**Kick-off: wheel drive with built-in controller**

Builders of warehouse carrier robots want to buy a driven wheel complete: wheel, gearmotor and controller as one module on one cable. Each robot uses two, back to back on one line, and steers by their difference in speed. We will sell 30,000 modules a year, enough to pay for dedicated tooling.

**Performance**
- Wheel 180 mm across, carrying 4,000 N
- 30 N m rated, 90 N m peak, 170 rpm, both directions
- 48 V battery, at most 630 W drawn at the rated point
- Two independent 12 V stop loops; opening either must remove driving torque
- 10,000 driving hours without regreasing

**Fit**
- One part number for both sides of the robot, turned about the vertical
- Three vertical M12 bolts into a flat chassis face 81 mm above the floor. Two stand 82 mm either side of the axle, 71 mm inboard of the wheel's outer face. The third stands 82 mm to one side, 196 mm inboard.
- At most 285 mm along the axle and 260 mm fore and aft, loose cable apart
- At least 20 mm above the floor on a new wheel, loose cable apart
- At most 18 kg, so that two people can change one under a robot
- The vehicle's harness takes a two-pole power plug of 10 mm pitch and an eight-pole signal plug of 3 mm pitch

**Environment**
- Indoor concrete floors, 0 to 40 °C, dust and splashes: IP54 to IEC 60529

**Cost**
- Aim for 400 euros ex works, controller included

We have presses, lathes, mills, grinders, gear cutting, injection and rubber moulding, die casting, winding and board assembly in house. Regular suppliers cover foundry work, forging, extrusion, sintering, sheet-metal bending, welding, heat treatment, plating and painting.

---

**1. What one wheel must deliver**

At a radius of 90 mm, 30 N m is 333 N of pull and 90 N m is 1,000 N. Under 4,000 N the tread therefore needs a grip of 0.25. At 170 rpm the robot does 1.6 m/s and the wheel gives 30 × 17.8 = 534 W. That leaves 96 W of the 630 W for all losses.

**2. Gears in line with the axle, in two stages**

The 20 mm floor clearance caps any body around the axle at 140 mm. An offset gear train inside that has an output gear of about 120 mm, and one mesh carries 90 / 0.06 = 1,500 N. Three planets on a 30 mm orbit carry 90 / (3 × 2 × 0.03) = 500 N per mesh, and the motor stays in line. Planetary wins.

I choose 20:1, so the motor turns at 3,400 rpm and gives 4.5 N m at peak, before losses. One planetary stage of 20:1 would need a sun 1/19 of the ring's size, about 5 mm in a 100 mm ring. That is too thin for a motor shaft, so there are two stages.

**3. One ring gear for both stages**

Both stages run in one ring of 72 teeth, module 1.25. Suns of 18 and 24 teeth give 5:1 and 4:1. One broach cuts the ring's straight teeth, which serves the cost aim.

- Output sun on planet, 20 mm wide, at peak: 190 × 2.5 × √(500 / (20 × 30) × 2) = 610 MPa. Suns and planets are case-hardened 16MnCr5, good for about 1,500 MPa.
- Planet in ring: the factor 2 becomes 2/3, giving 350 MPa. 42CrMo4 tempered to 30 HRC endures about 700 MPa and carries that, so the ring is broached last and never hardened afterwards.

**4. An overhung wheel on one preset bearing**

The load acts 43.5 mm outboard of the wheel bearing's middle, a moment of 174 N m. Two single tapered bearings would need setting on every unit. I use a preset double-row unit, 39 × 68 × 37 mm, whose inner rings meet nose to nose. One M20 screw clamps hub, seal sleeve and inner rings with 30 kN and does not load the rollers.

Wheel shaft and output carrier are one 42CrMo4 forging. At the bearing's middle the 39 mm journal, drilled 17.5 mm, sees about 31 MPa of bending under 4,000 N, or 83 MPa if the wheel skids sideways at a grip of 0.8. The steel endures about 150 MPa under a pressed ring.

**5. A short motor that fills the barrel**

The stator is 120 mm outside and 35 mm long, in a 130 mm barrel. The rotor is 68.4 mm over its bandage, which leaves a 0.8 mm gap. Peak torque asks for 4.5 / (2π × 0.0342² × 0.035) = 17.5 kPa of shear there, which is moderate for magnets. Ten poles at 3,400 rpm make 283 Hz, hence 0.35 mm sheet.

The stator is shrunk 0.1 mm into aluminium. Aluminium outgrows steel by about 0.0012 mm per kelvin on 120 mm, so the grip fades near 100 °C. Retaining compound and a spring pin back it up. The first sun is cut on the motor shaft, which saves a coupling.

**6. One casting from motor to chassis**

Separate motor and gear housings would add a joint, a seal and an alignment error. One die-cast A380 housing holds the stator, both covers' registers, the chassis lugs and the controller's pedestal. Grey iron would weigh 2.7 times as much for the same walls, which the 18 kg limit does not invite.

The wheel lies 49 mm outboard of the front bolts, and the third bolt 125 mm inboard of them. The rear seat is pressed with 4,000 × 49 / 125 = 1.6 kN. The worst front bolt is pulled with 3.6 kN, plus 1,000 × 81 / 164 = 0.5 kN at peak torque. Each bolt therefore passes through a solid boss, tied to the barrel by an 8 mm spine. All three seats face down, so the module fits either side.

**7. The controller beside the barrel**

On the end, the fins would face those of the second module, with little air and no access. On the side they stand free, and the module is still only 236 mm fore and aft. Six MOSFETs press on a soft pad against the finned cover. The pad is 1.5 mm thick in a 1.0 mm gap, so it follows the board. There is no fan.

The motor's harness plugs into the stator through a window in the barrel. The encoder's leads pass through a sealed duct, and the supply cable has a keyed plug under a moulded flange. No cable crosses a moving joint.

**8. An iron wheel with a thick tread**

At peak the key presses the hub with 4.7 kN on 12 × 3.7 mm, about 107 MPa. Cast iron is cheap, but whether it takes that in both directions isn't shown: a grade that allows this pressure must be named, or the key lengthened. The hard rubber tread is 24 mm thick and moulded onto the rim, so a worn wheel is changed by one screw.

**9. Grease in, dust out**

Lip seals at the wheel and between motor and gears are meant to hold the grease for life, which a 10,000-hour run must prove. O-rings close both round covers and the duct. The controller has a rubber gasket, the encoder lid a foam one, and the cable flange its own bead.

**10. Stopping by the motor**

One stop loop feeds the bridge's high sides, the other the processor's break input. The low sides stay alive and are chopped, which brakes the wheel into the battery but cannot drive it.

**Making**

- Housing and three covers: die-cast with draft and 0.6 mm of stock, then machined only at seats, joints and holes.
- Laminations, carrier disc and plates, encoder lid: stamped flat; pin holes are reamed afterwards.
- Suns and planets: turned, hobbed, hardened; bearing surfaces ground.
- Output shaft: forged, so that the shank is not turned down from bar of the flange's size.
- Wheel core: sand-cast, with 2.5 mm of stock.
- Insulators and cable flange: moulded. Tread: pressed and cured on the core.
- Bought: bearings, seals, magnets, pins, keys, screws and connectors.

**Assembly and service**

1. Wind the stator, lower it into the hot housing, pin it and press in the inner seal.
2. Lay in the wave spring, guide in the rotor between two mandrels, and close the rear cover.
3. Fit encoder magnet, board, duct grommet and lid.
4. Build bearing, output carrier, ring gear and first stage onto the gear cover. Grease this gearhead and bolt it on.
5. Plug in the motor harness, then the controller with its cover laid open; close it and fit the cable.
6. Fit key, wheel, washer and screw.

For service, two holes in the wheel take a pin spanner, and notches in the housing's rims let the round covers be levered off.

**Check against the brief**

| Target | Verdict |
|---|---|
| 180 mm wheel | Met: 179.6 on the crown, 180 over the mould's seam |
| 4,000 N | Shaft at 31 MPa of bending, 83 in a skid, of about 150; bearing and tread life, gear cover and lugs to be tested |
| 30 / 90 N m, 170 rpm | Gear stresses above; wheel's iron grade or key length to be settled; motor output and heating to be tested |
| 630 W at 48 V | Missed once the brake is in: estimated losses of 94 W leave 2 W, too little for its coil; to be tested |
| Stop loops | Planned as above; the board's processor and gate drivers aren't in the model yet; to be drawn and tested |
| 10,000 h | To be tested |
| Both sides, M12 pattern | Met: two holes 82 mm either side at 71 inboard, one 82 aside at 196, seats 81 up |
| 285 mm along the axle | Met without the brake: 257, over screw heads; whether the brake fits in the other 28 is to be checked |
| 260 mm fore and aft | Met: 236, over lug and strain relief |
| 20 mm clearance | Met: 23.5 under the gear cover's flange, when new |
| 18 kg | Met: 15.9, and 2.1 left for the brake |
| IP54, 0 to 40 °C | To be tested |
| Harness plugs | Met: two poles at 10 mm, eight at 3 mm |
| 400 euros | Not costed; parts and hours must be added up before release; served by the shared ring, straight teeth, single housing and preset bearing |

Weak spots still to mend:
- Nothing holds the wheel at rest, so a parked robot creeps on a slope and could crush someone. Before release the motor shaft must get a spring brake that current releases, and the losses must fall to make room for its coil in the 630 W. Three things have to be worked out first. The brake's torque follows from the robot's full weight and steepest slope, which the buyer must name. Its place is on the shaft's tail, where the encoder now sits, so shaft, rear cover and encoder well must grow together within the 28 mm. The losses must then be measured one by one, to find where the coil's draw, less the 2 W, can be saved. The model still lacks both the brake and any change that cuts the losses.
- Full braking needs the battery connected and the bus below 58 V. Otherwise the low sides only short the winding in bursts, for an estimated quarter of peak torque. The robot's stopping distance must allow for that; the buyer has yet to say how long it may be.

design.py (build123d, millimetres) builds the pieces and their assembly, and ends with product, the parts list, where each made piece names the folder of its shop programs. Its other words: bodies: what moves as one, the first standing still; joins: how the copies of a body hold; joints: a tree, each at 0 in the pose drawn; couples: gears, screws, belts and cables; cables: drawn only; order: each copy with the way it comes from, and how far; show: about six seconds of the product at work; stands: false if it is held, hung or bolted down; mounted: what a wall, door or bench holds; planet: wheels on a carrier; part_of: the larger machine; in_place: wound, tied or threaded where it sits; yearly: how many are made in a year; spec: the ratings, loads, sizes and flows of such a product; drives: what moves each axis; tolerances: datums, sizes and fits that matter, by piece. Part 1 of 3:

FILE: design.py
"""Wheel drive gearmotor with controller: 48 V servo motor, 20:1 planetary reducer and a 180 mm wheel.

The pieces on the axle have their origin on it, in the wheel's outer face; +x points out of the wheel.
A turned section is a list of (x, diameter) corners; a third number rounds that corner.
"""

import functools
import math

from build123d import *


# ---------------------------------------------------------------- shop allowances
STOCK = 0.6  # left on die castings for machining
DRAFT = 1.5  # degrees, outside of die castings
LEAD = 0.5  # lead-in chamfers
WHEEL_STOCK = 2.5  # left on the sand casting
FIT, REGISTER_FIT = 0.04, 0.06  # play of sliding seats, and of the covers' registers
JOURNAL, SNUG, PRESS, SHRINK = 0.01, 0.02, 0.04, 0.1  # interference of inner rings, of pins, of hubs, and of steel in the warm castings
TAP_DRILL = {3: 2.5, 4: 3.3, 5: 4.2, 6: 5.0, 20: 17.5}
CLEARANCE = {3: 3.4, 4: 4.5, 5: 5.5, 6: 6.6}
PITCH = {3: 0.5, 4: 0.7, 5: 0.8, 6: 1.0, 20: 2.5}
TAP_DEPTH = {3: (7.5, 10), 4: (10.5, 13.5), 6: (13.5, 16.5), 20: (50, 59)}  # thread and drill
SHORT_TAP = (12, 15)  # M6
CORED = {4: 3, 6: 4.6}  # cast leads for tapped holes
CORE_END, BLIND_END = 4, 9  # wall left behind them; boss over a blind hole
DRILL_POINT = 140

# ---------------------------------------------------------------- wheel
WHEEL_D, WHEEL_W = 180, 44
AXLE_Z = WHEEL_D / 2
WHEEL_ANGLE = 12.5
CROWN, TREAD_EDGE, TREAD_SEAM = 0.8, 2.5, 0.2
RIM_D, RECESS_D, RECESS_FLOOR_D = 132, 111, 105
WEB_FRONT = -26
WEB_BACK = -34
HUB_FACE, HUB_D, HUB_ROOT_D = -4, 56, 61
HUB_BACK_D, BACK_RECESS_D = 58, 108
SPANNER_PCD, SPANNER_HOLE, SPANNER_BOSS, SPANNER_DEPTH = 103, 9, 22, 20
SEAT_D = 38  # wheel seat
WHEEL_KEY = (10, 8, 22)  # DIN 6885 A
WHEEL_KEY_X, WHEEL_KEY_SINK, HUB_KEYWAY = -20.5, 5, 22.3
WASHER_D, WASHER_T, WASHER_PILOT, WASHER_HOLE = 52, 6, 1.2, 23
WHEEL_SCREW, WHEEL_SCREW_L, WHEEL_SCREW_HEAD = 20, 50, 36  # DIN 7991
WASHER_FACE = HUB_FACE + WASHER_T

# ---------------------------------------------------------------- housing
BARREL_D = 130
FRONT, REAR = -57, -229
REGISTER_D, FRONT_REGISTER, REAR_REGISTER = 122, 12, 9
MOUTH_D, MOUTH_L = 123.6, 2  # lead-in for the covers' O-rings
PRY_ANGLE, PRY_R, PRY_W, PRY_DEPTH = 25, 63, 9, 2  # two notches in each rim, to lever its cover off
FRONT_PCD, FRONT_BOSS_END = 134, -79
REAR_BOLT, REAR_BOSS_END = (45, 51.5), -200
VALLEY_Y, VALLEY_R, VALLEY_DEPTH = 36, 12, 2.6  # between the rear bosses and the barrel
EAR_R, FRONT_BOSS_SIDE, REAR_BOSS_SIDE = 8, 6.8, 5.5  # the bosses' sides are thinned for the die
BOX_X, PEDESTAL_X, BOX_Y = -156.5, -158, -104  # middles of the finned shell and of its pedestal; the pedestal's face
BOX_W, BOX_H, BOX_ROOT_H, BOX_R = 120, 120, 126, 10
BOX_REAR = PEDESTAL_X - BOX_W / 2
BOX_WALL, BOX_FLOOR, BOX_BARREL_D, BOX_WAIST_D = 4, -28, 126.5, 124
BLEND, SMALL_BLEND = 3, 1.2
PAD_W, PAD_H, PAD_BACK, PAD_SLOPE = 137, 97, -85, 9  # pads for the controller's screws
SLOT_X, SLOT_W, SLOT_H, SLOT_DEPTH = 63.5, 3.8, 60, 15.5
BOX_SCREWS = [(PEDESTAL_X + sx * SLOT_X, sz * 37) for sx in (-1, 1) for sz in (-1, 1)]
LUG_T, LUG_END, LUG_W, LUG_EDGE, LUG_NOSE, LUG_SEAM = 16, 103, 40, 1.5, 2.5, 0.3
LUG_X, LUG_Y = -71, 82
REAR_LUG_X = -196
LUGS = [(LUG_X, -LUG_Y), (LUG_X, LUG_Y), (REAR_LUG_X, LUG_Y)]
LUG_HOLE, SPOTFACE_D, SPOTFACE_Z = 14.5, 29, 4.5  # for M12 chassis bolts
LUG_BOSS_D, LUG_SEAT_Z = 26.5, -9  # each bolt's boss runs from its spotface straight down to a machined seat for the chassis
LUG_RIM, LUG_SPINE, LUG_CEILING = 4, 8, 1.5  # cored from below; the spine ties the boss to the barrel
LUG_RELIEF_D = 152  # the front face is turned out to here
DOWEL_D, DOWEL_L, DOWEL_Y, DOWEL_BOSS_D = 5, 16, -68.5, 12
BULKHEAD_FRONT, BULKHEAD_BACK = -155, -159.5
BULKHEAD_HUB_D, BULKHEAD_HUB_FRONT, BULKHEAD_HOLE = 56, -158, 32
RIB_T, RIB_END = 3.5, -165
WINDOW_X, WINDOW_W, WINDOW_H = -169, 13, 33  # for the stator's plug
DUCT_Y, DUCT_D, DUCT_R = -71, 12, 10  # the encoder's cable is threaded with its plug on
DUCT_SEAL, DUCT_SEAL_SEAT = (13, 1.5), (16.2, 1.15)
GROMMET_BORE, GROMMET_D, GROMMET_LIP = 5.5, 14.4, 1.5

# ---------------------------------------------------------------- gear cover and wheel bearing
FLANGE_D, FLANGE_FRONT, DOWEL_EAR_R, EAR_BLEND = 133, -46, 6, 10
NOSE_D, NOSE_FRONT = 81, -36
OUTPUT_SEAL = (50, 68, 8)  # DIN 3760
TAPER = (39, 68, 37)  # double-row tapered hub unit, which its maker sets: bore, outside, width
OUTER_CONE = -47
TAPER_X, INNER_CONE = OUTER_CONE - TAPER[2] / 2, OUTER_CONE - TAPER[2]
CIRCLIP_D, CIRCLIP_T, CIRCLIP_GROOVE = 71, 2.5, 2.65  # DIN 472 68
CUP_SHOULDER_D, COVER_HUB_END = 60, -87.5
COVER_PLATE_BACK, SPIGOT_END, SKIRT_D, SKIRT_BORE = -50.5, -68, 119, 110
COVER_SEAL, GROOVE_W, GROOVE_D = (115, 2.5), 3.4, 118  # the rings are stretched 2.6 %
FRONT_GROOVE, REAR_GROOVE = -61, -222.6
SCREW_SEAT, COUNTERBORE_D, FLANGE_GROOVE = -52.5, 11.4, (117, 127)

# ---------------------------------------------------------------- reducer
MODULE, PRESSURE_ANGLE, BACKLASH = 1.25, 20, 0.08  # spur teeth for the broach
RING_TEETH, SUN1_TEETH, SUN2_TEETH = 72, 18, 24
PLANET1_TEETH, PLANET2_TEETH = (RING_TEETH - SUN1_TEETH) // 2, (RING_TEETH - SUN2_TEETH) // 2
RATIO1, RATIO2 = 1 + RING_TEETH / SUN1_TEETH, 1 + RING_TEETH / SUN2_TEETH
ORBIT1, ORBIT2 = MODULE * (SUN1_TEETH + PLANET1_TEETH) / 2, MODULE * (SUN2_TEETH + PLANET2_TEETH) / 2
RING_D, RING_FRONT, RING_BACK, RING_LIP, RING_PCD = 114, -96, -146, 3, 103.5
RING_BORE = MODULE * (RING_TEETH - 1.6)
CARRIER_D, PLATE_T, DISC_T = 84, 5, 6
POST_PCD, POST_D, POST1_L, POST2_L = 66, 12, 12.3, 22.3
PIN_D, PIN1_L, PIN2_L = 10, 22, 36  # ISO 8734
CAGE_D, CAGE_W, PLANET1_W, PLANET2_W = 14, 9.8, 10, 20
PLANET_BORE = CAGE_D + 0.025  # leaves the needles play on m6 pins
THRUST_D, THRUST_T = 24, 1
CARRIER2_FRONT, CARRIER2_BACK = -89, -98
DISC_FRONT = -127
DISC_BACK = DISC_FRONT - DISC_T
PLATE1_HOLE, PLATE2_HOLE, PLATE_SINK_D = 28, 36, 11.8
SPLINE_D, SPLINE_BORE = 31.5, 28.4  # the sun's own teeth, topped
PILOT_BEARING, PILOT_FLOOR = (10, 22, 6), -91.5  # 6900
SUN2_FRONT, SUN2_BACK = -98.6, -131.5  # it ends 2 short of the motor's pinion
SHAFT_END, JOURNAL_FRONT, COLLAR_D = -6.5, -35.5, 48

# ---------------------------------------------------------------- motor
SLOTS, STATOR_D, STATOR_BORE = 12, 120, 70
LAMINATION_T, LAMINATIONS, STACK_FRONT = 0.35, 100, -184  # thin sheet, for 283 Hz
STACK_L = LAMINATION_T * LAMINATIONS
STACK_MIDDLE, STACK_BACK = STACK_FRONT - STACK_L / 2, STACK_FRONT - STACK_L
STATOR_PIN, STATOR_NOTCH = (5, 6), 2.8  # ISO 8752, tight in its notch; it clocks the stack
TOOTH_W, TOOTH_NECK, TOOTH_ROOT, SHOE_T, SLOT_MOUTH = 10.5, 38, 51.5, 1.5, 3
CHEEK_T, LINER_T, LINER_L, GUARD_H, GUARD_T, INSULATOR_D = 2, 1.1, 17, 7, 1.6, 109
COIL_IN, COIL_OUT, CROSSOVER_D, CROSSOVER_T = 39.5, 50, 94, 4
STATOR_SOCKET, STATOR_SOCKET_Y, STATOR_PLUG_L = (33, 10, 12), -43, 15  # it passes the barrel's bore with the stator
ROTOR_D, ROTOR_BORE, BOND = 62.5, 28, 0.1
POLES, MAGNET_T, MAGNET_ARC, BANDAGE_T = 10, 2.5, 32, 0.4
MAGNET_D = ROTOR_D + BOND + 2 * MAGNET_T
ROTOR_KEY, ROTOR_KEY_SINK, ROTOR_KEYWAY = (8, 7, 25), 4, 17.3  # DIN 6885 A
FRONT_BEARING, FRONT_BEARING_X = (30, 47, 9), -171  # 6906
REAR_BEARING, REAR_BEARING_X = (20, 42, 12), -222  # 6004
INPUT_SEAL, INPUT_SEAL_X = (28, 40, 7), -162  # DIN 3760; its free lip clears the pinion by more than the air gap
PINION_FRONT, PINION_BACK, NECK_D, NECK_END = -133.5, -144.8, 19, -161.5
CENTRE_D = 5  # 60 degree centre for the mandrel that guides the rotor in
MOTOR_COLLAR_D, TAIL_D, TAIL_END = 33, 18.5, -235.5
ENCODER_MAGNET, HOLDER_D, HOLDER_END, HOLDER_STEM = (8, 2.5), 11, -240.5, (6, 5)
WAVE_SPRING, WAVE_SPRING_T, WAVE_SPRING_FREE = (40.5, 46.5), 2, 3.2

# ---------------------------------------------------------------- rear cover and encoder
REAR_COVER_BACK, REAR_COVER_D, REAR_EAR_R = -234.5, 131.5, 7.3
REAR_WEB, REAR_SPIGOT_END, REAR_SPIGOT_BORE = -231.5, -220.6, 111
REAR_HUB_D, REAR_HUB_BACK, REAR_HUB_HOLE = 52, -239, 22
WELL_R, WELL_WALL, WELL_RIM, WELL_BOSS_R = 39, 3.2, -250, 3.6  # the encoder's well
LID_SCREWS = [(y, sz * z) for y, z in ((25.5, 33.5), (-52, 23.5)) for sz in (-1, 1)]
LID_T, FOAM_T, FOAM_FITTED, LID_COLLAR_R = 1.5, 2, 1.3, 3  # the lid seats on four collars
LID_X = WELL_RIM - FOAM_FITTED
ENCODER_X, ENCODER_POSTS, ENCODER_POST_R = -243, [(0, -28.5), (0, 28.5)], 3.2
ENCODER_RESTS, ENCODER_REST_R = [(-25, -15), (-25, 15)], 2.5  # beside the socket
ENCODER_OUTLINE = [(9, -29), (9, 29), (5, 33), (-5, 33), (-38, 10), (-38, -10), (-5, -33), (5, -33)]
BOARD_T, BOARD_HOLE = 1.6, 3.2

# ---------------------------------------------------------------- controller
BOX_FLANGE, BOX_FLANGE_W, BOX_FLANGE_H, BOX_EAR_R = -109, 122, 121.5, 5
SHELL_W, SHELL_H, SHELL_R = 108, 110, 3.5
FIN_ROOT, FIN_TIP = -122.5, -132.5
FINS, FIN_PITCH, FIN_T, FIN_DRAFT, FIN_FILLET, FIN_BEVEL = 11, 10.4, 1.8, 3.5, 2, (5.5, 5)
OUTER_FIN = 51  # the pitch is counted from the cable's side, and the last gap is narrower
ROOF_FROM_FIN, ROOF_H = 8, 66  # the flat pad over the socket
BLOCK_Z, BLOCK_H, BLOCK_SINK = 46, 8, 2.5  # blocks behind the board's screws
PORT_X, PORT_Y, PORT_H = -96, -122.5, 50  # face of the cable's port
PORT_SCREW_Z, PORT_R, PORT_STEP = 19.25, 1.5, -113.5  # the face is milled up to the step
PORT_WINDOW, WINDOW_R, WINDOW_KEY, WINDOW_LEAD = (10, 26), 2, 3.5, 0.8
SHELL_WALL, SHELL_FLOOR, ROOF_FLOOR, PORT_WALL = 2.8, -119.7, -129.5, 6.5
GASKET_RIM, GASKET_W, GASKET_T, GASKET_FITTED = 1, 4, 1, 0.8
BOARD_Y, BOARD_W, BOARD_R, BOARD_SCREW_AT = -115, 98, 3, 45
BOARD_SCREWS = [(sx * BOARD_SCREW_AT, sz * BOARD_SCREW_AT) for sx in (-1, 1) for sz in (-1, 1)]
PHASE_X, FET_SPREAD, FET_Z, FET_BODY = (-27, -11, 5), 3.8, -33, (5, 6, 0.7)  # on the board
THERMAL_PAD, THERMAL_PAD_T, THERMAL_PAD_FITTED = (48, 9), 1.5, 1  # very soft, and thick enough to follow the board's bow
MOTOR_SOCKET, MOTOR_SOCKET_AT = (31, 10, 12), (-11, -43)
ENCODER_SOCKET, ENCODER_SOCKET_AT = (10.8, 4.3, 4.2), (-39, 20)
NTC_SOCKET, NTC_SOCKET_AT = (5.8, 4.3, 4.2), (-39, 7)
CABLE_SOCKET, CABLE_SOCKET_X = (10, 28, 13.8), 44.5
POWER_PIN_D, SUPPLY_PIN_Z = 3.2, 9.5
SENSOR_SOCKET_Y = -35  # on the encoder's board
PLATEAU_Y = BOARD_Y - FET_BODY[2] - THERMAL_PAD_FITTED

# ---------------------------------------------------------------- cable
CABLE_D, CORE_D, PLUG_TURN = 11, 4.4, 37
CABLE_LOOP = [(-19, -124, 87.5), (6, -125, 85.5), (27, -124.5, 81.5), (41, -121, 73), (45, -113, 59), (34, -105, 43), (11, -102, 31.5), (-14, -102, 25)]
CABLE_TAIL = [(-112, -101, 16), (-135, -99, 21), (-170, -90, 19), (-215, -73, 20), (-250, -58, 43), (-263, -48, 85)]
PHASE_LOOP = [(-157, -81, 4), (-136, -81, 8), (-122, -80, -8), (-132, -76, -30), (-150, -73, -40)]  # slack to plug the lifted cover
SENSOR_LOOP = [(-165, -80, 30), (-150, -80, 42), (-138, -83, 32), (-150, -87, 20)]  # likewise
GRIP_T, GRIP_W, GRIP_H, GRIP_R = 11, 17, 49, 4  # the moulded flange
GRIP_SINK_D, GRIP_SINK = 8.4, 1.5
RELIEF = [(21, 26), (18, 35)]  # diameter and reach of the strain relief's barrel and tail
RELIEF_SLOTS, RELIEF_SLOT_W, RELIEF_SLOT_D, RELIEF_RIBS = (27, 31), 2, 14, (4, 2.4)  # ribs above and below, and at the sides
PIN_MARK_D, PIN_MARK_X, PIN_MARK_Z = 2, 5, 12
FACE_MARK_D, FACE_MARK_Z = 2.4, 12.5
INSERT_BACK, INSERT_NOSE, INSERT_PLAY, INSERT_LEAD = 6, 19, 0.3, 1
BEAD_OUT, BEAD_W, BEAD_H = 2.5, 1.3, 0.4  # the sealing bead round the window
LIMITER, LIMITER_HOLE = (4.3, 6.3, GRIP_T - GRIP_SINK), 6.1
POWER_PLUG, POWER_PITCH, POWER_SILO = (22.5, 11, 7), 10, (9.3, 9.6, 17)  # Mini-Fit Sr, two poles
SIGNAL_PLUG, SIGNAL_PITCH = (13, 8, 8), 3  # Micro-Fit, eight poles
FLAG_L, FLAG_H, FLAG_T = 56, 8, 0.1


# ================================================================ sketches
def polygon(corners, plane=Plane.XY):
    """A closed outline; a corner's third number is its radius."""
    with BuildSketch() as outline:
        with BuildLine():
            Polyline([c[:2] for c in corners], close=True)
        make_face()
        for c in corners:
            if len(c) > 2:
                fillet(outline.vertices().sort_by_distance((*c[:2], 0))[0], c[2])
    return plane * outline.sketch


def section(corners):
    """Half of a turned section, to be revolved about X."""
    return polygon([(x, d / 2, *r) for x, d, *r in corners])


def ring_section(bore, outside, front, back, inner=0, outer=0):
    """Section of a plain ring, with chamfers at its bore and outside."""
    corners = [(front, bore + 2 * inner), (front, outside - 2 * outer), (front - outer, outside), (back + outer, outside),
               (back, outside - 2 * outer), (back, bore + 2 * inner), (back + inner, bore), (front - inner, bore)]
    return list(dict.fromkeys(corners))


def bored(profile):
    """All that lies within a turned profile."""
    return section([(profile[0][0], 0), *profile, (profile[-1][0], 0)])


def across(x):
    """The plane across the axle at x; its axes are y and z."""
    return Plane.YZ.offset(x)


def facing(y, middle=BOX_X):
    """The plane of the controller at y, looking out of it; its axes are x from the middle, and z."""
    return Plane((middle, y, 0), x_dir=(1, 0, 0), z_dir=(0, -1, 0))


def bolt_circle(pcd, count, start=0):
    turns = [math.radians(start + 360 * k / count) for k in range(count)]
    return [(pcd / 2 * math.cos(a), pcd / 2 * math.sin(a)) for a in turns]


def lean(height, angle=DRAFT):
    return abs(height) * math.tan(math.radians(angle))


def drilled(d, depth):
    """What a drill takes out, going down from z = 0."""
    with BuildPart() as hole:
        revolve(polygon([(0, 0), (d / 2, 0), (d / 2, -depth), (0, -depth - d / 2 / math.tan(math.radians(DRILL_POINT / 2)))], Plane.XZ), Axis.Z)
    return hole.part


def tapped(size, depths=None):
    """A blind tapped hole, going down from z = 0."""
    thread, drill = depths or TAP_DEPTH[size]
    with BuildPart() as hole:
        add(drilled(TAP_DRILL[size], drill))
        Cylinder(size / 2, thread, align=(Align.CENTER, Align.CENTER, Align.MAX))
    return hole.part


def core_pin(d, depth):
    """A tapered pin of the die, going down from z = 0."""
    with BuildPart() as pin:
        Cone(d / 2 - lean(depth), d / 2, depth, align=(Align.CENTER, Align.CENTER, Align.MAX))
    return pin.part


def at(origin, way):
    """A place whose z points that way."""
    return Location(Plane(origin, z_dir=way))


OUT, IN, SIDE = (1, 0, 0), (-1, 0, 0), (0, -1, 0)
FRONT_BOLTS = bolt_circle(FRONT_PCD, 4, 45)
REAR_BOLTS = [(sy * REAR_BOLT[0], sz * REAR_BOLT[1]) for sy in (-1, 1) for sz in (-1, 1)]
RING_BOLTS = bolt_circle(RING_PCD, 6, 30)


# ================================================================ housing
def pedestal_half(y, width, height, radius):
    """Upper half of the pedestal's outline; its sides lean from the parting line."""
    top = width / 2 - lean(height / 2, 1)
    return polygon([(-width / 2, 0), (width / 2, 0), (top, height / 2, radius), (-top, height / 2, radius)], facing(y, PEDESTAL_X))


def screw_pad(side):
    """Upper half of the pad on the pedestal's side."""
    outer, top = PAD_W / 2, PAD_H / 2
    shoulder = outer - lean(top, 1)
    corners = [(outer - 2 * PAD_SLOPE, 0), (outer, 0), (shoulder, top - PAD_SLOPE, 6), (shoulder - 1.5 * PAD_SLOPE, top + PAD_SLOPE / 2), (outer - 2 * PAD_SLOPE, top + PAD_SLOPE / 2)]
    with BuildPart() as pad:
        extrude(polygon([(side * x, *rest) for x, *rest in corners], facing(BOX_Y - STOCK, PEDESTAL_X)), PAD_BACK - BOX_Y + 2, dir=(0, 1, 0))
        split(bisect_by=Plane((0, PAD_BACK, 0), z_dir=(0, -1, -lean(1))))
        fillet([e for e in pad.faces().sort_by(Axis.Y)[-1].edges() if 0.1 < e.center().Z < top + 4 and abs(e.center().X - PEDESTAL_X) > BOX_W / 2 - 1], 4)
    return pad.part


def bolt_block(face, end, bolt, beside, valleys=False):
    """Upper half of four square-shouldered bosses, which draw up and down."""
    side, reach = bolt[0] + beside, bolt[1] + EAR_R
    with BuildPart() as block:
        with BuildSketch():
            with Locations((face, 0)):
                Rectangle(2 * (abs(end - face) + lean(reach, 1)), 2 * (side + lean(reach, 1)))
        extrude(amount=reach - 0.5, taper=1)
        fillet(block.faces().sort_by(Axis.Z)[-1].edges().filter_by(Axis.X), EAR_R)
        fillet([e for f in block.faces() if abs(f.normal_at().X) > 0.9 for e in f.edges() if e.center().Z > 0.1], LUG_EDGE)
        split(bisect_by=across(face + math.copysign(STOCK, face - end)), keep=Keep.BOTTOM if end < face else Keep.TOP)
        if valleys:
            with BuildSketch(across(face)):
                with Locations(*[(y, reach - 0.5 - VALLEY_DEPTH + VALLEY_R) for y in (-VALLEY_Y, VALLEY_Y)]):
                    Circle(VALLEY_R)
            extrude(amount=abs(end - face) + 2, both=True, mode=Mode.SUBTRACT)
    return block.part


def lug_half(x, y, reach):
    """Upper half of a chassis lug; the near one runs on into the pedestal."""
    root, back = math.copysign(BARREL_D / 3, y), x - LUG_W / 2 - (BOX_R if y < 0 else 0)
    end = math.copysign(reach, y)
    with BuildPart() as lug:
        extrude(polygon([(back, root), (x + LUG_W / 2 + 1, root), (x + LUG_W / 2 + 1, end), (back, end)][::1 if y > 0 else -1]), LUG_T / 2, taper=2 * DRAFT)
        fillet(lug.edges().group_by(Axis.Z)[-1].sort_by(lambda e: abs(e.center().Y))[-1], LUG_NOSE)
        fillet([e for f in lug.faces() if abs(f.normal_at().X) > 0.9 for e in f.edges() if e.center().Z > 0.1], LUG_EDGE)
    return lug.part


@functools.cache
def housing_skin():
    """The housing's outside, solid."""
    def on_barrel(e):
        return e.center().Z > 0.1 and all(abs(math.hypot((e @ t).Y, (e @ t).Z) - BARREL_D / 2) < 0.01 for t in (0, 0.5, 1))

    def roots(edges):
        return [e for e in edges if e.center().Z > 0.1 and e.center().Y > BOX_Y and REAR < e.center().X < FRONT]

    with BuildPart() as half:
        revolve(section(ring_section(0, BARREL_D, FRONT + STOCK, REAR - STOCK)), Axis.X, 180)
        add(bolt_block(FRONT, FRONT_BOSS_END, FRONT_BOLTS[0], FRONT_BOSS_SIDE))
        fillet(roots(half.edges(Select.NEW).filter_by(on_barrel)), SMALL_BLEND)
        loft([pedestal_half(BOX_Y - STOCK, BOX_W, BOX_H, BOX_R), pedestal_half(0, BOX_W, BOX_ROOT_H, BOX_R)], ruled=True)
        fillet(half.edges(Select.NEW).filter_by(on_barrel), BLEND + 1)
        add([screw_pad(1), screw_pad(-1)])
        fillet(roots(half.edges(Select.NEW)), BLEND + 0.5)
        add([lug_half(x, y, LUG_END - 2 * BLEND if y < 0 else LUG_END) for x, y in LUGS])
        fillet(roots(half.edges(Select.NEW)), BLEND)
        add(lug_half(*LUGS[0], LUG_END))
        with BuildSketch():  # the die's parting line
            with Locations((LUG_X, -LUG_END + LUG_SEAM)):
                Rectangle(LUG_W, 4 * LUG_SEAM)
        extrude(amount=1.5 * LUG_SEAM, taper=45)
        add(bolt_block(REAR, REAR_BOSS_END, REAR_BOLT, REAR_BOSS_SIDE, valleys=True))
        with BuildSketch(across(REAR - STOCK)):  # duct
            with Locations((DUCT_Y + DUCT_R, 0)):
                SlotCenterToCenter(2 * DUCT_R, 2 * DUCT_R)
            split(bisect_by=Plane.XZ, keep=Keep.BOTTOM)
        extrude(amount=BOX_REAR + BOX_WALL / 2 - REAR)
        mirror(about=Plane.XY)
    return half.part


def lug_pockets(x, y):
    """Pockets under a lug, between its rim, its boss, its spine and two ribs."""
    left, right, root, end = x - LUG_W / 2 + LUG_RIM, x + LUG_W / 2 + 1 - LUG_RIM, BARREL_D / 2 + 0.5, LUG_END - LUG_RIM
    wall = BOX_REAR + BOX_W + 0.5
    back = [(left - 2, end), (left - 2, -PAD_BACK + 1), (wall, -PAD_BACK - 5), (wall, root + 3), (wall + 3, root)] if y < 0 else [(left, end), (left, root)]
    with BuildPart() as pockets:
        with BuildSketch(Plane.XY.offset(-LUG_T / 2 - BLEND)) as plan:
            add(polygon([(u, math.copysign(v, y)) for u, v in [(right, root), (right, end), *back]][::1 if y > 0 else -1]))
            with Locations((x, y)):
                Circle(LUG_BOSS_D / 2 - 0.3, mode=Mode.SUBTRACT)
                Rectangle(RIB_T - 0.5, 2 * LUG_W, mode=Mode.SUBTRACT)
                Rectangle(LUG_W, RIB_T - 0.5, align=(Align.MAX, Align.CENTER), mode=Mode.SUBTRACT)
                Rectangle(LUG_SPINE, LUG_W, align=(Align.CENTER, Align.MAX if y > 0 else Align.MIN), mode=Mode.SUBTRACT)
            with Locations((FRONT + LUG_W / 2, 0)):  # the rim follows the turned face
                Rectangle(LUG_W + 2 * RIB_T, LUG_RELIEF_D + 2 * RIB_T, mode=Mode.SUBTRACT)
            with Locations(((FRONT + LUG_X) / 2, DOWEL_Y)):  # solid round the dowel
                Rectangle(FRONT - LUG_X, DOWEL_BOSS_D, mode=Mode.SUBTRACT)
            fillet(plan.vertices(), 1)
        extrude(amount=LUG_T / 2 + BLEND + LUG_CEILING, taper=2)
    return pockets.part


@functools.cache
def housing_outside():
    """The skin with the lugs' seats, and their holes, spotfaces and pockets cored, as the die's two halves form it."""
    hole, spot, floor, seat = LUG_HOLE / 2 - STOCK, SPOTFACE_D / 2 - STOCK, SPOTFACE_Z + STOCK, LUG_SEAT_Z - STOCK
    with BuildPart() as boss:
        revolve(polygon([(0, seat), (LUG_BOSS_D / 2 - 0.6, seat), (LUG_BOSS_D / 2 - 0.4, -LUG_T / 2), (0, -LUG_T / 2)], Plane.XZ), Axis.Z)
    with BuildPart() as core:
        revolve(polygon([(0, seat), (hole + 0.2, seat), (hole - 0.3, 0), (hole, floor), (spot - 0.2, floor), (spot, LUG_T / 2), (0, LUG_T / 2)], Plane.XZ), Axis.Z)
    with BuildPart() as outside:
        add(housing_skin())
        with Locations(*LUGS):
            add(boss.part)
            add(core.part, mode=Mode.SUBTRACT)
        add([lug_pockets(x, y) for x, y in LUGS], mode=Mode.SUBTRACT)
    return outside.part


def pry_notches(rim, way):
    """Open to the outside; the slide that forms the rim draws them that way."""
    with BuildPart() as notches:
        with BuildSketch(across(rim + way * STOCK)):
            with PolarLocations(PRY_R + PRY_W / 2, 2, PRY_ANGLE):
                RectangleRounded(PRY_W, PRY_W, 1)
        extrude(amount=-way * (PRY_DEPTH + STOCK), taper=5)
    return notches.part


SPRING_FLOOR = FRONT_BEARING_X + WAVE_SPRING_T
BULKHEAD_HUB_BACK = FRONT_BEARING_X - FRONT_BEARING[2]
CORE_SHUT = (BULKHEAD_HUB_FRONT + INPUT_SEAL_X) / 2  # where the two long cores meet


@functools.cache
def gear_room():
    """The core that is drawn toward the wheel."""
    mouth, bore = LUG_RELIEF_D - 2 * STOCK, REGISTER_D - 2 * STOCK
    with BuildPart() as core:
        revolve(section([(FRONT + STOCK + 8, 0), (FRONT + STOCK + 8, mouth + 6), (FRONT + STOCK, mouth), (FRONT + STOCK, bore + 0.3),
                         (BULKHEAD_FRONT, bore - 2 * lean(BULKHEAD_FRONT - FRONT, 0.8), 1), (BULKHEAD_FRONT, INPUT_SEAL[1] + 5, 1),
                         (BULKHEAD_HUB_FRONT, INPUT_SEAL[1] + 1), (BULKHEAD_HUB_FRONT, BULKHEAD_HOLE + 0.3), (CORE_SHUT, BULKHEAD_HOLE), (CORE_SHUT, 0)]), Axis.X)
        with Locations(*[at((FRONT + STOCK, y, z), OUT) for y, z in FRONT_BOLTS]):
            add(core_pin(CORED[6], FRONT - FRONT_BOSS_END - CORE_END))
        with Locations(at((FRONT + STOCK, DOWEL_Y, 0), OUT)):
            add(core_pin(DOWEL_D - STOCK, DOWEL_L / 2 + 2))
        add(pry_notches(FRONT, 1))
    return core.part


@functools.cache
def motor_room():
    """The core that is drawn toward the rear."""
    bore, seat, seal = STATOR_D - 2 * STOCK, FRONT_BEARING[1] - 2 * STOCK, INPUT_SEAL[1] - 2 * STOCK
    with BuildPart() as core:
        revolve(section([(REAR - STOCK, 0), (REAR - STOCK, bore + 0.8),
                         (BULKHEAD_BACK, bore - 0.8, 1), (BULKHEAD_BACK, BULKHEAD_HUB_D + 0.5, 1.5), (BULKHEAD_HUB_BACK, BULKHEAD_HUB_D - 0.5),
                         (BULKHEAD_HUB_BACK, seat + 0.3), (SPRING_FLOOR - STOCK, seat - 0.3), (SPRING_FLOOR - STOCK, seal + 0.3),
                         (INPUT_SEAL_X - STOCK, seal - 0.3), (INPUT_SEAL_X - STOCK, BULKHEAD_HOLE + 0.4), (CORE_SHUT, BULKHEAD_HOLE), (CORE_SHUT, 0)]), Axis.X)
        with BuildSketch(across(BULKHEAD_BACK + 0.5)):
            with PolarLocations((BULKHEAD_HUB_D + STATOR_D) / 4, 6, 30):
                Rectangle((STATOR_D - BULKHEAD_HUB_D) / 2 + 5, RIB_T + 0.5)
        extrude(amount=RIB_END - BULKHEAD_BACK - 0.5, taper=2 * DRAFT, mode=Mode.SUBTRACT)
        for y, z in REAR_BOLTS:
            with Locations(at((REAR - STOCK, y, z), IN)):
                add(core_pin(CORED[6], REAR_BOSS_END - REAR - CORE_END if y > 0 else SHORT_TAP[1]))
        with Locations(at((REAR - STOCK, DUCT_Y, 0), IN)):
            add(core_pin(DUCT_D - STOCK, BOX_REAR + BOX_WALL - REAR - 1))
        add(pry_notches(REAR, -1))
    return core.part


@functools.cache
def controller_room():
    """The core that is drawn out of the pedestal."""
    with BuildPart() as core:
        with BuildSketch(facing(BOX_Y - STOCK, PEDESTAL_X)):
            RectangleRounded(BOX_W - 2 * BOX_WALL, BOX_H - 2 * BOX_WALL, BOX_R - BOX_WALL)
        extrude(amount=BOX_Y + STOCK - BOX_FLOOR, taper=0.7)
        revolve(bored([(FRONT, BOX_BARREL_D), (BULKHEAD_FRONT + 8, BOX_BARREL_D), (BULKHEAD_FRONT + 2, BOX_WAIST_D), (BULKHEAD_BACK - 2, BOX_WAIST_D),
                       (BULKHEAD_BACK - 8, BOX_BARREL_D), (REAR, BOX_BARREL_D)]), Axis.X, mode=Mode.SUBTRACT)
        with BuildSketch(across(BOX_REAR)):  # blind ends for the near rear screws
            for side in (-1, 1):
                with Locations((-REAR_BOLT[0] + BLIND_END / 2, side * REAR_BOLT[1])):
                    SlotCenterToCenter(BLIND_END, BLIND_END + 1, rotation=side * 2 * DRAFT)
        extrude(amount=REAR + SHORT_TAP[1] + 3 - BOX_REAR, mode=Mode.SUBTRACT)
        with BuildSketch(facing(BOX_Y)):
            with Locations((WINDOW_X - BOX_X, 0)):
                RectangleRounded(WINDOW_W + 2.5, WINDOW_H + 2.5, 5)
        extrude(amount=BOX_Y + STATOR_D / 2 - 6, taper=DRAFT)
        add(motor_room(), mode=Mode.SUBTRACT)
        with BuildSketch(facing(BOX_Y - STOCK, PEDESTAL_X)):
            with GridLocations(2 * SLOT_X, 0, 2, 1):
                SlotOverall(SLOT_H, SLOT_W, rotation=90)
        extrude(amount=-SLOT_DEPTH - STOCK, taper=2)
        with Locations(*[at((x, BOX_Y - STOCK, z), SIDE) for x, z in BOX_SCREWS]):
            add(core_pin(CORED[4], TAP_DEPTH[4][1] - 1))
    return core.part


@functools.cache
def housing_casting():
    with BuildPart() as casting:
        add(housing_outside())
        add([gear_room(), motor_room(), controller_room()], mode=Mode.SUBTRACT)
    return casting.part


HOUSING_FRONT_FACE = [(FRONT + 8, LUG_RELIEF_D + 6), (FRONT, LUG_RELIEF_D), (FRONT, MOUTH_D)]
HOUSING_FRONT_BORE = [(FRONT, MOUTH_D), (FRONT - MOUTH_L, REGISTER_D), (FRONT - FRONT_REGISTER, REGISTER_D), (FRONT - FRONT_REGISTER - 2, REGISTER_D - 3)]
HOUSING_REAR_BORE = [(REAR, MOUTH_D), (REAR + MOUTH_L, REGISTER_D), (REAR + REAR_REGISTER, REGISTER_D), (REAR + REAR_REGISTER + 1, STATOR_D),
                     (STACK_FRONT, STATOR_D), (STACK_FRONT, STATOR_D - 5)]
HOUSING_HUB_BORE = [(BULKHEAD_HUB_BACK, FRONT_BEARING[1] + 2 * LEAD), (BULKHEAD_HUB_BACK + LEAD, FRONT_BEARING[1]), (SPRING_FLOOR, FRONT_BEARING[1]),
                    (SPRING_FLOOR, INPUT_SEAL[1] + 2 * LEAD), (SPRING_FLOOR + LEAD, INPUT_SEAL[1]), (INPUT_SEAL_X, INPUT_SEAL[1]), (INPUT_SEAL_X, BULKHEAD_HOLE - 1)]


def make_housing():
    with BuildPart() as housing:
        add(housing_casting())
        revolve(section([(FRONT + 8, 0), *HOUSING_FRONT_FACE, *HOUSING_FRONT_BORE[1:], (HOUSING_FRONT_BORE[-1][0], 0)]), Axis.X, mode=Mode.SUBTRACT)
        revolve(section([(REAR - 2, 0), (REAR - 2, WHEEL_D), (REAR, WHEEL_D), *HOUSING_REAR_BORE, (STACK_FRONT, 0)]), Axis.X, mode=Mode.SUBTRACT)
        revolve(section([(BULKHEAD_HUB_BACK, 0), *HOUSING_HUB_BORE, (INPUT_SEAL_X, 0)]), Axis.X, mode=Mode.SUBTRACT)
        split(bisect_by=facing(BOX_Y), keep=Keep.BOTTOM)
        with Locations(*[at((FRONT, y, z), OUT) for y, z in FRONT_BOLTS]):
            add(tapped(6), mode=Mode.SUBTRACT)
        with Locations(*[at((REAR, y, z), IN) for y, z in REAR_BOLTS]):
            add(tapped(6, SHORT_TAP), mode=Mode.SUBTRACT)
        with Locations(*[at((x, BOX_Y, z), SIDE) for x, z in BOX_SCREWS]):
            add(tapped(4), mode=Mode.SUBTRACT)
        with Locations(at((FRONT, DOWEL_Y, 0), OUT)):
            add(drilled(DOWEL_D - 0.2, DOWEL_L / 2 + 2), mode=Mode.SUBTRACT)
            Hole((DOWEL_D - SNUG) / 2, DOWEL_L / 2, mode=Mode.SUBTRACT)
        with Locations(at((REAR, DUCT_Y, 0), IN)):
            CounterBoreHole(DUCT_D / 2, DUCT_SEAL_SEAT[0] / 2, DUCT_SEAL_SEAT[1], BOX_REAR + 2 * BOX_WALL - REAR)
        with Locations(at((STACK_MIDDLE, -BARREL_D / 2, 0), SIDE)):
            Hole(STATOR_PIN[0] / 2, BARREL_D / 4)
        with Locations(*[(x, y, SPOTFACE_Z) for x, y in LUGS]):
            Cylinder(SPOTFACE_D / 2, LUG_T / 2, align=(Align.CENTER, Align.CENTER, Align.MIN), mode=Mode.SUBTRACT)
            Cone(LUG_HOLE / 2, LUG_HOLE / 2 + 1, 1, align=(Align.CENTER, Align.CENTER, Align.MAX), mode=Mode.SUBTRACT)
        with Locations(*[(x, y, LUG_SEAT_Z) for x, y in LUGS]):
            Cylinder(SPOTFACE_D / 2, 2 * STOCK, align=(Align.CENTER, Align.CENTER, Align.MAX), mode=Mode.SUBTRACT)
            Cone(LUG_HOLE / 2 + LEAD, LUG_HOLE / 2, LEAD, align=(Align.CENTER, Align.CENTER, Align.MIN), mode=Mode.SUBTRACT)
            Cylinder(LUG_HOLE / 2, LUG_T, align=(Align.CENTER, Align.CENTER, Align.MIN), mode=Mode.SUBTRACT)
    return housing.part


# ================================================================ gear cover
def eared_flange(d, ears, blend, lobe=None):
    """A round flange with blended ears, each a place and a radius."""
    with BuildSketch() as flange:
        Circle(d / 2)
        if lobe:
            add(lobe)
        for (y, z), r in ears:
            with Locations((y * 0.9, z * 0.9)):
                SlotCenterToCenter(0.2 * math.hypot(y, z), 2 * r, rotation=math.degrees(math.atan2(z, y)))
        offset(amount=blend)
        offset(amount=-blend)
    return flange.sketch


CUP_SEAT = TAPER[1] - SHRINK  # still tight at 120 C
LIP_END = RING_FRONT - RING_LIP


@functools.cache
def gear_cover_casting():
    cup = TAPER[1] - 2 * STOCK
    with BuildPart() as cover:
        extrude(across(FRONT - STOCK) * eared_flange(FLANGE_D, [*[(bolt, EAR_R) for bolt in FRONT_BOLTS], ((DOWEL_Y, 0), DOWEL_EAR_R)], EAR_BLEND), FLANGE_FRONT - FRONT + STOCK, taper=DRAFT)
        revolve(section([(NOSE_FRONT, 0), (NOSE_FRONT, NOSE_D - 1, 1), (FLANGE_FRONT, NOSE_D, 2), (FLANGE_FRONT, NOSE_D + 10), (FRONT, NOSE_D + 10),
                         (FRONT, REGISTER_D + 2 * STOCK + 0.3), (SPIGOT_END, REGISTER_D + 2 * STOCK - 0.3), (SPIGOT_END, SKIRT_D + 0.4),
                         (LIP_END, SKIRT_D - 0.8), (LIP_END, 0)]), Axis.X)
        add(gear_cover_pockets(), mode=Mode.SUBTRACT)
        revolve(section([(NOSE_FRONT, 0), (NOSE_FRONT, cup + 0.7), (INNER_CONE + STOCK, cup - 0.5), (INNER_CONE + STOCK, CUP_SHOULDER_D + 0.4), (COVER_HUB_END, CUP_SHOULDER_D),
                         (COVER_HUB_END, CARRIER_D + 6), (RING_FRONT - STOCK, CARRIER_D + 7), (RING_FRONT - STOCK, RING_D - 2 * STOCK - 0.2), (LIP_END, RING_D - 2 * STOCK), (LIP_END, 0)]), Axis.X, mode=Mode.SUBTRACT)
        with BuildSketch(across(FLANGE_FRONT)):  # cored bosses
            with Locations(*RING_BOLTS):
                Circle(3.8)
        extrude(amount=RING_FRONT + SHORT_TAP[1] + 3.5 - FLANGE_FRONT, taper=DRAFT, mode=Mode.SUBTRACT)
        with Locations(*[at((RING_FRONT - STOCK, y, z), IN) for y, z in RING_BOLTS]):
            add(core_pin(CORED[6], SHORT_TAP[1]), mode=Mode.SUBTRACT)
        with BuildSketch(across(FLANGE_FRONT)):  # counterbores and the dowel's pocket
            with Locations(*FRONT_BOLTS):
                Circle(COUNTERBORE_D / 2)
            with Locations((DOWEL_Y + 3, 0)):
                SlotCenterToCenter(6, DOWEL_D + 2)
        extrude(amount=SCREW_SEAT - FLANGE_FRONT, taper=2, mode=Mode.SUBTRACT)
        add(flange_grooves(), mode=Mode.SUBTRACT)
    return cover.part


def flange_grooves():
    """They thin the flange between its ears."""
    inner, outer = FLANGE_GROOVE
    with BuildPart() as grooves:
        revolve(section([(FLANGE_FRONT, inner), (FLANGE_FRONT, outer), (SCREW_SEAT, outer - 1, 1), (SCREW_SEAT, inner + 1, 1)]), Axis.X)
        with BuildSketch(across(SCREW_SEAT)):
            with Locations(*FRONT_BOLTS):
                Circle(EAR_R + 2)
        extrude(amount=FLANGE_FRONT - SCREW_SEAT, taper=4, mode=Mode.SUBTRACT)
    return grooves.part


def gear_cover_pockets():
    """Six pockets between hub, ribs, bosses and skirt."""
    with BuildPart() as pockets:
        with BuildSketch(across(LIP_END)) as plan:
            Circle(SKIRT_BORE / 2 + 0.5)
            Circle(NOSE_D / 2 - 2, mode=Mode.SUBTRACT)
            with PolarLocations(RING_PCD / 2, 6, 30):
                Rectangle(RING_PCD / 2, RIB_T - 0.5, mode=Mode.SUBTRACT)
                with Locations((3, 0)):
                    SlotCenterToCenter(6, 10.6, mode=Mode.SUBTRACT)
            fillet(plan.vertices(), 1.6)
        extrude(amount=COVER_PLATE_BACK - LIP_END, taper=1.2)
    return pockets.part


SPIGOT_D = REGISTER_D - REGISTER_FIT
GEAR_COVER_SPIGOT = [(SPIGOT_END - 1, SPIGOT_D - 2), (SPIGOT_END, SPIGOT_D - 2), (SPIGOT_END + 1, SPIGOT_D), (FRONT, SPIGOT_D), (FRONT, LUG_RELIEF_D + 2)]
GEAR_COVER_LIP = [(LIP_END, RING_D + 2 * LEAD), (LIP_END + LEAD, RING_D), (RING_FRONT, RING_D), (RING_FRONT, CARRIER_D + 4)]
GEAR_COVER_BORE = [(NOSE_FRONT, OUTPUT_SEAL[1] + 1), (NOSE_FRONT - 1, OUTPUT_SEAL[1]), (OUTER_CONE, OUTPUT_SEAL[1]), (OUTER_CONE - 1, CUP_SEAT), (INNER_CONE, CUP_SEAT),
                   (INNER_CONE, CUP_SHOULDER_D - 1)]


def make_gear_cover():
    with BuildPart() as cover:
        add(gear_cover_casting())
        revolve(section([*GEAR_COVER_SPIGOT, (SPIGOT_END - 1, LUG_RELIEF_D + 2)]), Axis.X, mode=Mode.SUBTRACT)
        revolve(section(ring_section(GROOVE_D, BARREL_D, FRONT_GROOVE, FRONT_GROOVE - GROOVE_W)), Axis.X, mode=Mode.SUBTRACT)
        for profile in (GEAR_COVER_LIP, GEAR_COVER_BORE, [(OUTER_CONE + CIRCLIP_GROOVE, CIRCLIP_D), (OUTER_CONE, CIRCLIP_D)]):
            revolve(bored(profile), Axis.X, mode=Mode.SUBTRACT)
        with Locations(*[at((RING_FRONT, y, z), IN) for y, z in RING_BOLTS]):
            add(tapped(6, SHORT_TAP), mode=Mode.SUBTRACT)
        with BuildSketch(across(FRONT)):
            with Locations(*FRONT_BOLTS):
                Circle(CLEARANCE[6] / 2)
            with Locations((DOWEL_Y, 0)):
                Circle(DOWEL_D / 2 + 0.05)
        extrude(amount=FLANGE_FRONT - FRONT, mode=Mode.SUBTRACT)
    return cover.part


# ================================================================ rear cover
def pear(inset):
    """Outline of the encoder's well, from the axle out over the duct."""
    big, small = WELL_R - inset, DUCT_R + 1 - inset
    sine = (big - small) / -DUCT_Y
    cosine = math.sqrt(1 - sine ** 2)
    a, b = (-big * sine, big * cosine), (DUCT_Y - small * sine, small * cosine)
    with BuildSketch() as outline:
        with BuildLine():
            ThreePointArc(a, (big, 0), (a[0], -a[1]))
            ThreePointArc(b, (DUCT_Y - small, 0), (b[0], -b[1]))
            Line(a, b)
            Line((a[0], -a[1]), (b[0], -b[1]))
        make_face()
    return outline.sketch


def well_outline():
    """With the bosses of the lid's screws."""
    with BuildSketch() as outline:
        add(pear(0))
        smooth = outline.vertices()
        with Locations(*LID_SCREWS):
            Circle(WELL_BOSS_R)
        fillet([v for v in outline.vertices() if min(v.distance_to(s) for s in smooth) > 0.01 and min(math.dist((v.X, v.Y), s) for s in LID_SCREWS) < WELL_BOSS_R + 0.01], 2)
    return outline.sketch


def well(outline, floor, angle):
    with BuildPart() as body:
        extrude(across(WELL_RIM) * outline, floor - WELL_RIM)
        draft(body.faces().sort_by(Axis.X)[1:-1], across(WELL_RIM), angle)
    return body.part

REAR_BEARING_BACK = REAR_BEARING_X - REAR_BEARING[2]
REAR_SEAT = REAR_BEARING[1]  # the outer ring slides in; the wave spring holds it on the shoulder


@functools.cache
def rear_cover_casting():
    seat = REAR_BEARING[1] - 2 * STOCK
    with BuildPart() as cover:
        extrude(across(REAR + STOCK) * eared_flange(REAR_COVER_D, [(bolt, REAR_EAR_R) for bolt in REAR_BOLTS], BLEND, pear(-2.5)), REAR_COVER_BACK - REAR - STOCK, taper=2 * DRAFT)
        fillet(cover.faces().sort_by(Axis.X)[0].edges(), LUG_EDGE)
        revolve(section([(REAR, 0), (REAR, REGISTER_D + 2 * STOCK + 0.3), (REAR_SPIGOT_END, REGISTER_D + 2 * STOCK - 0.3), (REAR_SPIGOT_END, 0)]), Axis.X)
        add(well(well_outline(), REAR_COVER_BACK + 1, -DRAFT))
        add(well(pear(WELL_WALL), REAR_COVER_BACK, DRAFT), mode=Mode.SUBTRACT)
        with BuildSketch(across(WELL_RIM)):
            with Locations(*LID_SCREWS):
                Circle(LID_COLLAR_R)
        extrude(amount=-FOAM_FITTED, taper=2 * DRAFT)
        revolve(section([(REAR_COVER_BACK, 0), (REAR_COVER_BACK, REAR_HUB_D - 2), (REAR_HUB_BACK, REAR_HUB_D - 4, 1), (REAR_HUB_BACK, 0)]), Axis.X)
        with BuildSketch(across(REAR_COVER_BACK)):
            with Locations(*ENCODER_POSTS):
                Circle(ENCODER_POST_R + 0.4)
            with Locations(*ENCODER_RESTS):
                Circle(ENCODER_REST_R)
        extrude(amount=ENCODER_X - REAR_COVER_BACK, taper=2 * DRAFT)
        revolve(section([(REAR_SPIGOT_END, 0), (REAR_SPIGOT_END, REAR_SPIGOT_BORE), (REAR_WEB, REAR_SPIGOT_BORE - 1, 1), (REAR_WEB, REAR_HUB_D, 1.5),
                         (REAR_BEARING_X, REAR_HUB_D - 1), (REAR_BEARING_X, seat + 0.4), (REAR_BEARING_BACK + STOCK, seat - 0.4), (REAR_BEARING_BACK + STOCK, seat - 6),
                         (REAR_BEARING_BACK - 1.5, seat - 6.5), (REAR_BEARING_BACK - 1.5, REAR_HUB_HOLE + 0.5),
                         (REAR_HUB_BACK, REAR_HUB_HOLE), (REAR_HUB_BACK, 0)]), Axis.X, mode=Mode.SUBTRACT)
    return cover.part


REAR_COVER_SPIGOT = [(REAR_SPIGOT_END, SPIGOT_D - 1.2), (REAR_SPIGOT_END - 0.6, SPIGOT_D), (REAR, SPIGOT_D), (REAR, WHEEL_D - 8)]
REAR_COVER_SEAT = [(REAR_BEARING_X, REAR_SEAT + 2 * LEAD), (REAR_BEARING_X - LEAD, REAR_SEAT), (REAR_BEARING_BACK, REAR_SEAT), (REAR_BEARING_BACK, REAR_SEAT - 10)]


def make_rear_cover():
    with BuildPart() as cover:
        add(rear_cover_casting())
        revolve(section([*REAR_COVER_SPIGOT, (REAR_SPIGOT_END, WHEEL_D - 8)]), Axis.X, mode=Mode.SUBTRACT)
        revolve(section(ring_section(GROOVE_D, BARREL_D, REAR_GROOVE, REAR_GROOVE - GROOVE_W)), Axis.X, mode=Mode.SUBTRACT)
        revolve(bored(REAR_COVER_SEAT), Axis.X, mode=Mode.SUBTRACT)
        with BuildSketch(across(REAR)):
            with Locations(*REAR_BOLTS):
                Circle(CLEARANCE[6] / 2)
            with Locations((DUCT_Y, 0)):
                Circle(DUCT_D / 2)
        extrude(amount=REAR_COVER_BACK - REAR, mode=Mode.SUBTRACT)
        with Locations(*[at((LID_X, y, z), IN) for y, z in LID_SCREWS], *[at((ENCODER_X, y, z), IN) for y, z in ENCODER_POSTS]):
            add(tapped(3), mode=Mode.SUBTRACT)
    return cover.part


# ================================================================ controller cover
FIN_X = [-OUTER_FIN, *[OUTER_FIN - k * FIN_PITCH for k in reversed(range(FINS - 1))]]
COVER_SCREWS = [(x - PEDESTAL_X, z) for x, z in BOX_SCREWS]
PORT_SCREWS = [(PORT_Y, side * PORT_SCREW_Z) for side in (-1, 1)]


def fin_gap(left, right, start, end, radius):
    """A pocket between two fins, from start to end in height, with its floor and corners rounded."""
    with BuildPart() as gap:
        with BuildSketch(facing(FIN_TIP)):
            with Locations(((left + right) / 2, (start + end) / 2)):
                Rectangle(right - left - FIN_T, abs(end - start))
        extrude(amount=FIN_TIP - FIN_ROOT, taper=FIN_DRAFT)
        fillet(gap.edges().filter_by(lambda e: e.center().Y > FIN_TIP + 1), radius)
    return gap.part


def fin_gaps():
    """What lies between and beside the fins, around the roof of the socket's room and the four blocks."""
    edges = [FIN_X[0] - FIN_PITCH, *FIN_X, FIN_X[-1] + FIN_PITCH]
    with BuildPart() as blocks:
        with BuildSketch(facing(FIN_TIP + BLOCK_SINK)):
            for a, b in (FIN_X[:2], FIN_X[-2:]):
                with Locations(*[((a + b) / 2, side * BLOCK_Z) for side in (-1, 1)]):
                    Rectangle(b - a, BLOCK_H)
        extrude(amount=FIN_TIP + BLOCK_SINK - FIN_ROOT, taper=-FIN_DRAFT)
        fillet(blocks.edges().group_by(Axis.Y)[0].filter_by(Axis.X), SMALL_BLEND)
    with BuildPart() as gaps:
        for k, (left, right) in enumerate(zip(edges, edges[1:])):
            spans = [(side * ROOF_H / 2, side * SHELL_H) for side in (-1, 1)] if k >= ROOF_FROM_FIN else [(-SHELL_H, SHELL_H)]
            add([fin_gap(left, right, *span, FIN_FILLET if 0 < k < FINS else FIN_FILLET / 2) for span in spans])
        add(blocks.part, mode=Mode.SUBTRACT)
    return gaps.part


def port_outline(inset=0):
    """The window, and the plug that passes it: two corners are cut, so that it goes in one way only."""
    w, h = PORT_WINDOW[0] / 2, PORT_WINDOW[1] / 2
    half = [(w, h - WINDOW_KEY), (w - WINDOW_KEY, h), (-w, h)]
    with BuildSketch() as outline:
        add(polygon([(y, side * z, WINDOW_R) for side in (1, -1) for y, z in half[::side]]))
        if inset:
            offset(amount=-inset)
    return outline.sketch


@functools.cache
def controller_cover_skin():
    end = SHELL_H / 2 - lean(FIN_TIP + FIN_BEVEL[1] - BOX_FLANGE)
    with BuildPart() as cover:
        with BuildSketch(facing(BOX_Y + STOCK, PEDESTAL_X)) as flange:
            RectangleRounded(BOX_FLANGE_W, BOX_FLANGE_H, BOX_R)
            with Locations(*[(x - math.copysign(3, x), z) for x, z in COVER_SCREWS]):
                SlotCenterToCenter(6, 2 * BOX_EAR_R)
            fillet([v for v in flange.vertices() if abs(abs(v.X) - BOX_FLANGE_W / 2) < 0.01 and abs(v.Y) < BOX_FLANGE_H / 2 - BOX_R - 1], 1.5)
        extrude(amount=BOX_Y + STOCK - BOX_FLANGE, taper=2)
        fillet(cover.faces().sort_by(Axis.Y)[0].edges(), 0.8)
        with BuildSketch(facing(BOX_FLANGE)):
            RectangleRounded(SHELL_W, SHELL_H, SHELL_R)
        extrude(amount=BOX_FLANGE - FIN_TIP, taper=DRAFT)
        fillet([e for e in cover.edges().filter_by_position(Axis.Y, BOX_FLANGE - 0.01, BOX_FLANGE + 0.01) if max(abs(e.center().X - BOX_X), abs(e.center().Z)) < SHELL_H / 2 + 0.1], SMALL_BLEND)
        for side in (1, -1):
            split(bisect_by=Plane((0, FIN_TIP + FIN_BEVEL[1], side * end), z_dir=(0, FIN_BEVEL[0], -side * FIN_BEVEL[1])))
        add(fin_gaps(), mode=Mode.SUBTRACT)
        wall, face = SHELL_W / 2 - lean(FIN_TIP - BOX_FLANGE) - 0.1, PORT_X + STOCK - BOX_X
        port = [(face, PORT_H / 2, PORT_R), (wall, PORT_H / 2, PORT_R), (wall, PORT_H / 2 + 2 * PORT_R), (FIN_X[-2], PORT_H / 2 + 2 * PORT_R)]
        extrude(polygon([(x, side * z, *r) for side in (1, -1) for x, z, *r in port[::side]], facing(FIN_TIP)), FIN_TIP - BOX_Y - STOCK, taper=-1)
    return cover.part


@functools.cache
def controller_cover_room():
    """The inside, with the board's four supports and the plateau for the thermal pad."""
    left, right = FIN_X[ROOF_FROM_FIN - 1] + SHELL_WALL - 0.5, SHELL_W / 2 - SHELL_WALL - 0.7
    with BuildPart() as room:
        with BuildSketch(facing(BOX_Y + STOCK)):
            RectangleRounded(SHELL_W - 2 * SHELL_WALL + 0.6, SHELL_H - 2 * SHELL_WALL + 0.6, SHELL_R - 1)
        extrude(amount=BOX_Y + STOCK - SHELL_FLOOR, taper=2)
        with BuildSketch(facing(SHELL_FLOOR)):
            with Locations(((left + right) / 2, 0)):
                RectangleRounded(right - left, ROOF_H - 2 * SHELL_WALL, 3)
        extrude(amount=SHELL_FLOOR - ROOF_FLOOR, taper=2 * DRAFT)
        with BuildSketch(facing(BOX_Y + STOCK)):
            with Locations((PORT_X - PORT_WALL - BOX_X - 6, 0)):
                RectangleRounded(12, PORT_H - 2 * SHELL_WALL + 1.5, 2)
        extrude(amount=BOX_Y + STOCK - ROOF_FLOOR, taper=DRAFT)
        with BuildSketch(facing(BOARD_Y + STOCK)):
            with Locations(*BOARD_SCREWS):
                Circle(BOARD_HOLE)
        extrude(amount=BOARD_Y + STOCK - SHELL_FLOOR, taper=-2 * DRAFT, mode=Mode.SUBTRACT)
        with BuildSketch(facing(PLATEAU_Y + STOCK)):
            with Locations((PHASE_X[1], FET_Z)):
                RectangleRounded(THERMAL_PAD[0] + 1, THERMAL_PAD[1] + 1, 2)
        extrude(amount=PLATEAU_Y + STOCK - SHELL_FLOOR, taper=-5, mode=Mode.SUBTRACT)
    return room.part


@functools.cache
def controller_cover_casting():
    with BuildPart() as cover:
        add(controller_cover_skin())
        add(controller_cover_room(), mode=Mode.SUBTRACT)
    return cover.part


GASKET_SEAT = (BOX_W - 2 * GASKET_RIM, BOX_H - 2 * GASKET_RIM, BOX_R - GASKET_RIM)


def make_controller_cover():
    with BuildPart() as cover:
        add(controller_cover_casting())
        split(bisect_by=facing(BOX_Y), keep=Keep.TOP)
        with BuildSketch(across(PORT_X)):
            with Locations((PORT_STEP, 0)):
                Rectangle(BOX_Y - FIN_TIP, PORT_H + 4, align=(Align.MAX, Align.CENTER))
        extrude(amount=3, mode=Mode.SUBTRACT)
        with BuildSketch(across(PORT_X)):
            with Locations((PORT_Y, 0)):
                add(port_outline())
            with Locations(*PORT_SCREWS):
                Circle(4 / 2)  # tapped M4
        extrude(amount=-PORT_WALL - 2, mode=Mode.SUBTRACT)
        chamfer(max(cover.faces().filter_by(Plane.YZ).sort_by(Axis.X)[-1].inner_wires(), key=lambda w: w.length).edges(), WINDOW_LEAD)
        with BuildSketch(facing(BOX_Y, PEDESTAL_X)):
            RectangleRounded(*GASKET_SEAT)
        extrude(amount=GASKET_FITTED, mode=Mode.SUBTRACT)
        with BuildSketch(facing(BOARD_Y)):
            RectangleRounded(BOARD_W + 2, BOARD_W + 2, BOARD_R + 0.5)
        extrude(amount=-2, mode=Mode.SUBTRACT)
        with BuildSketch(facing(PLATEAU_Y)):
            with Locations((PHASE_X[1], FET_Z)):
                Rectangle(THERMAL_PAD[0] + 4, THERMAL_PAD[1] + 4)
        extrude(amount=-2, mode=Mode.SUBTRACT)
        with BuildSketch(facing(BOX_Y, PEDESTAL_X)):
            with Locations(*COVER_SCREWS):
                Circle(CLEARANCE[4] / 2)
        extrude(amount=BOX_Y - BOX_FLANGE, mode=Mode.SUBTRACT)
        with Locations(*[at((BOX_X + x, BOARD_Y, z), (0, 1, 0)) for x, z in BOARD_SCREWS]):
            add(tapped(3), mode=Mode.SUBTRACT)
    return cover.part
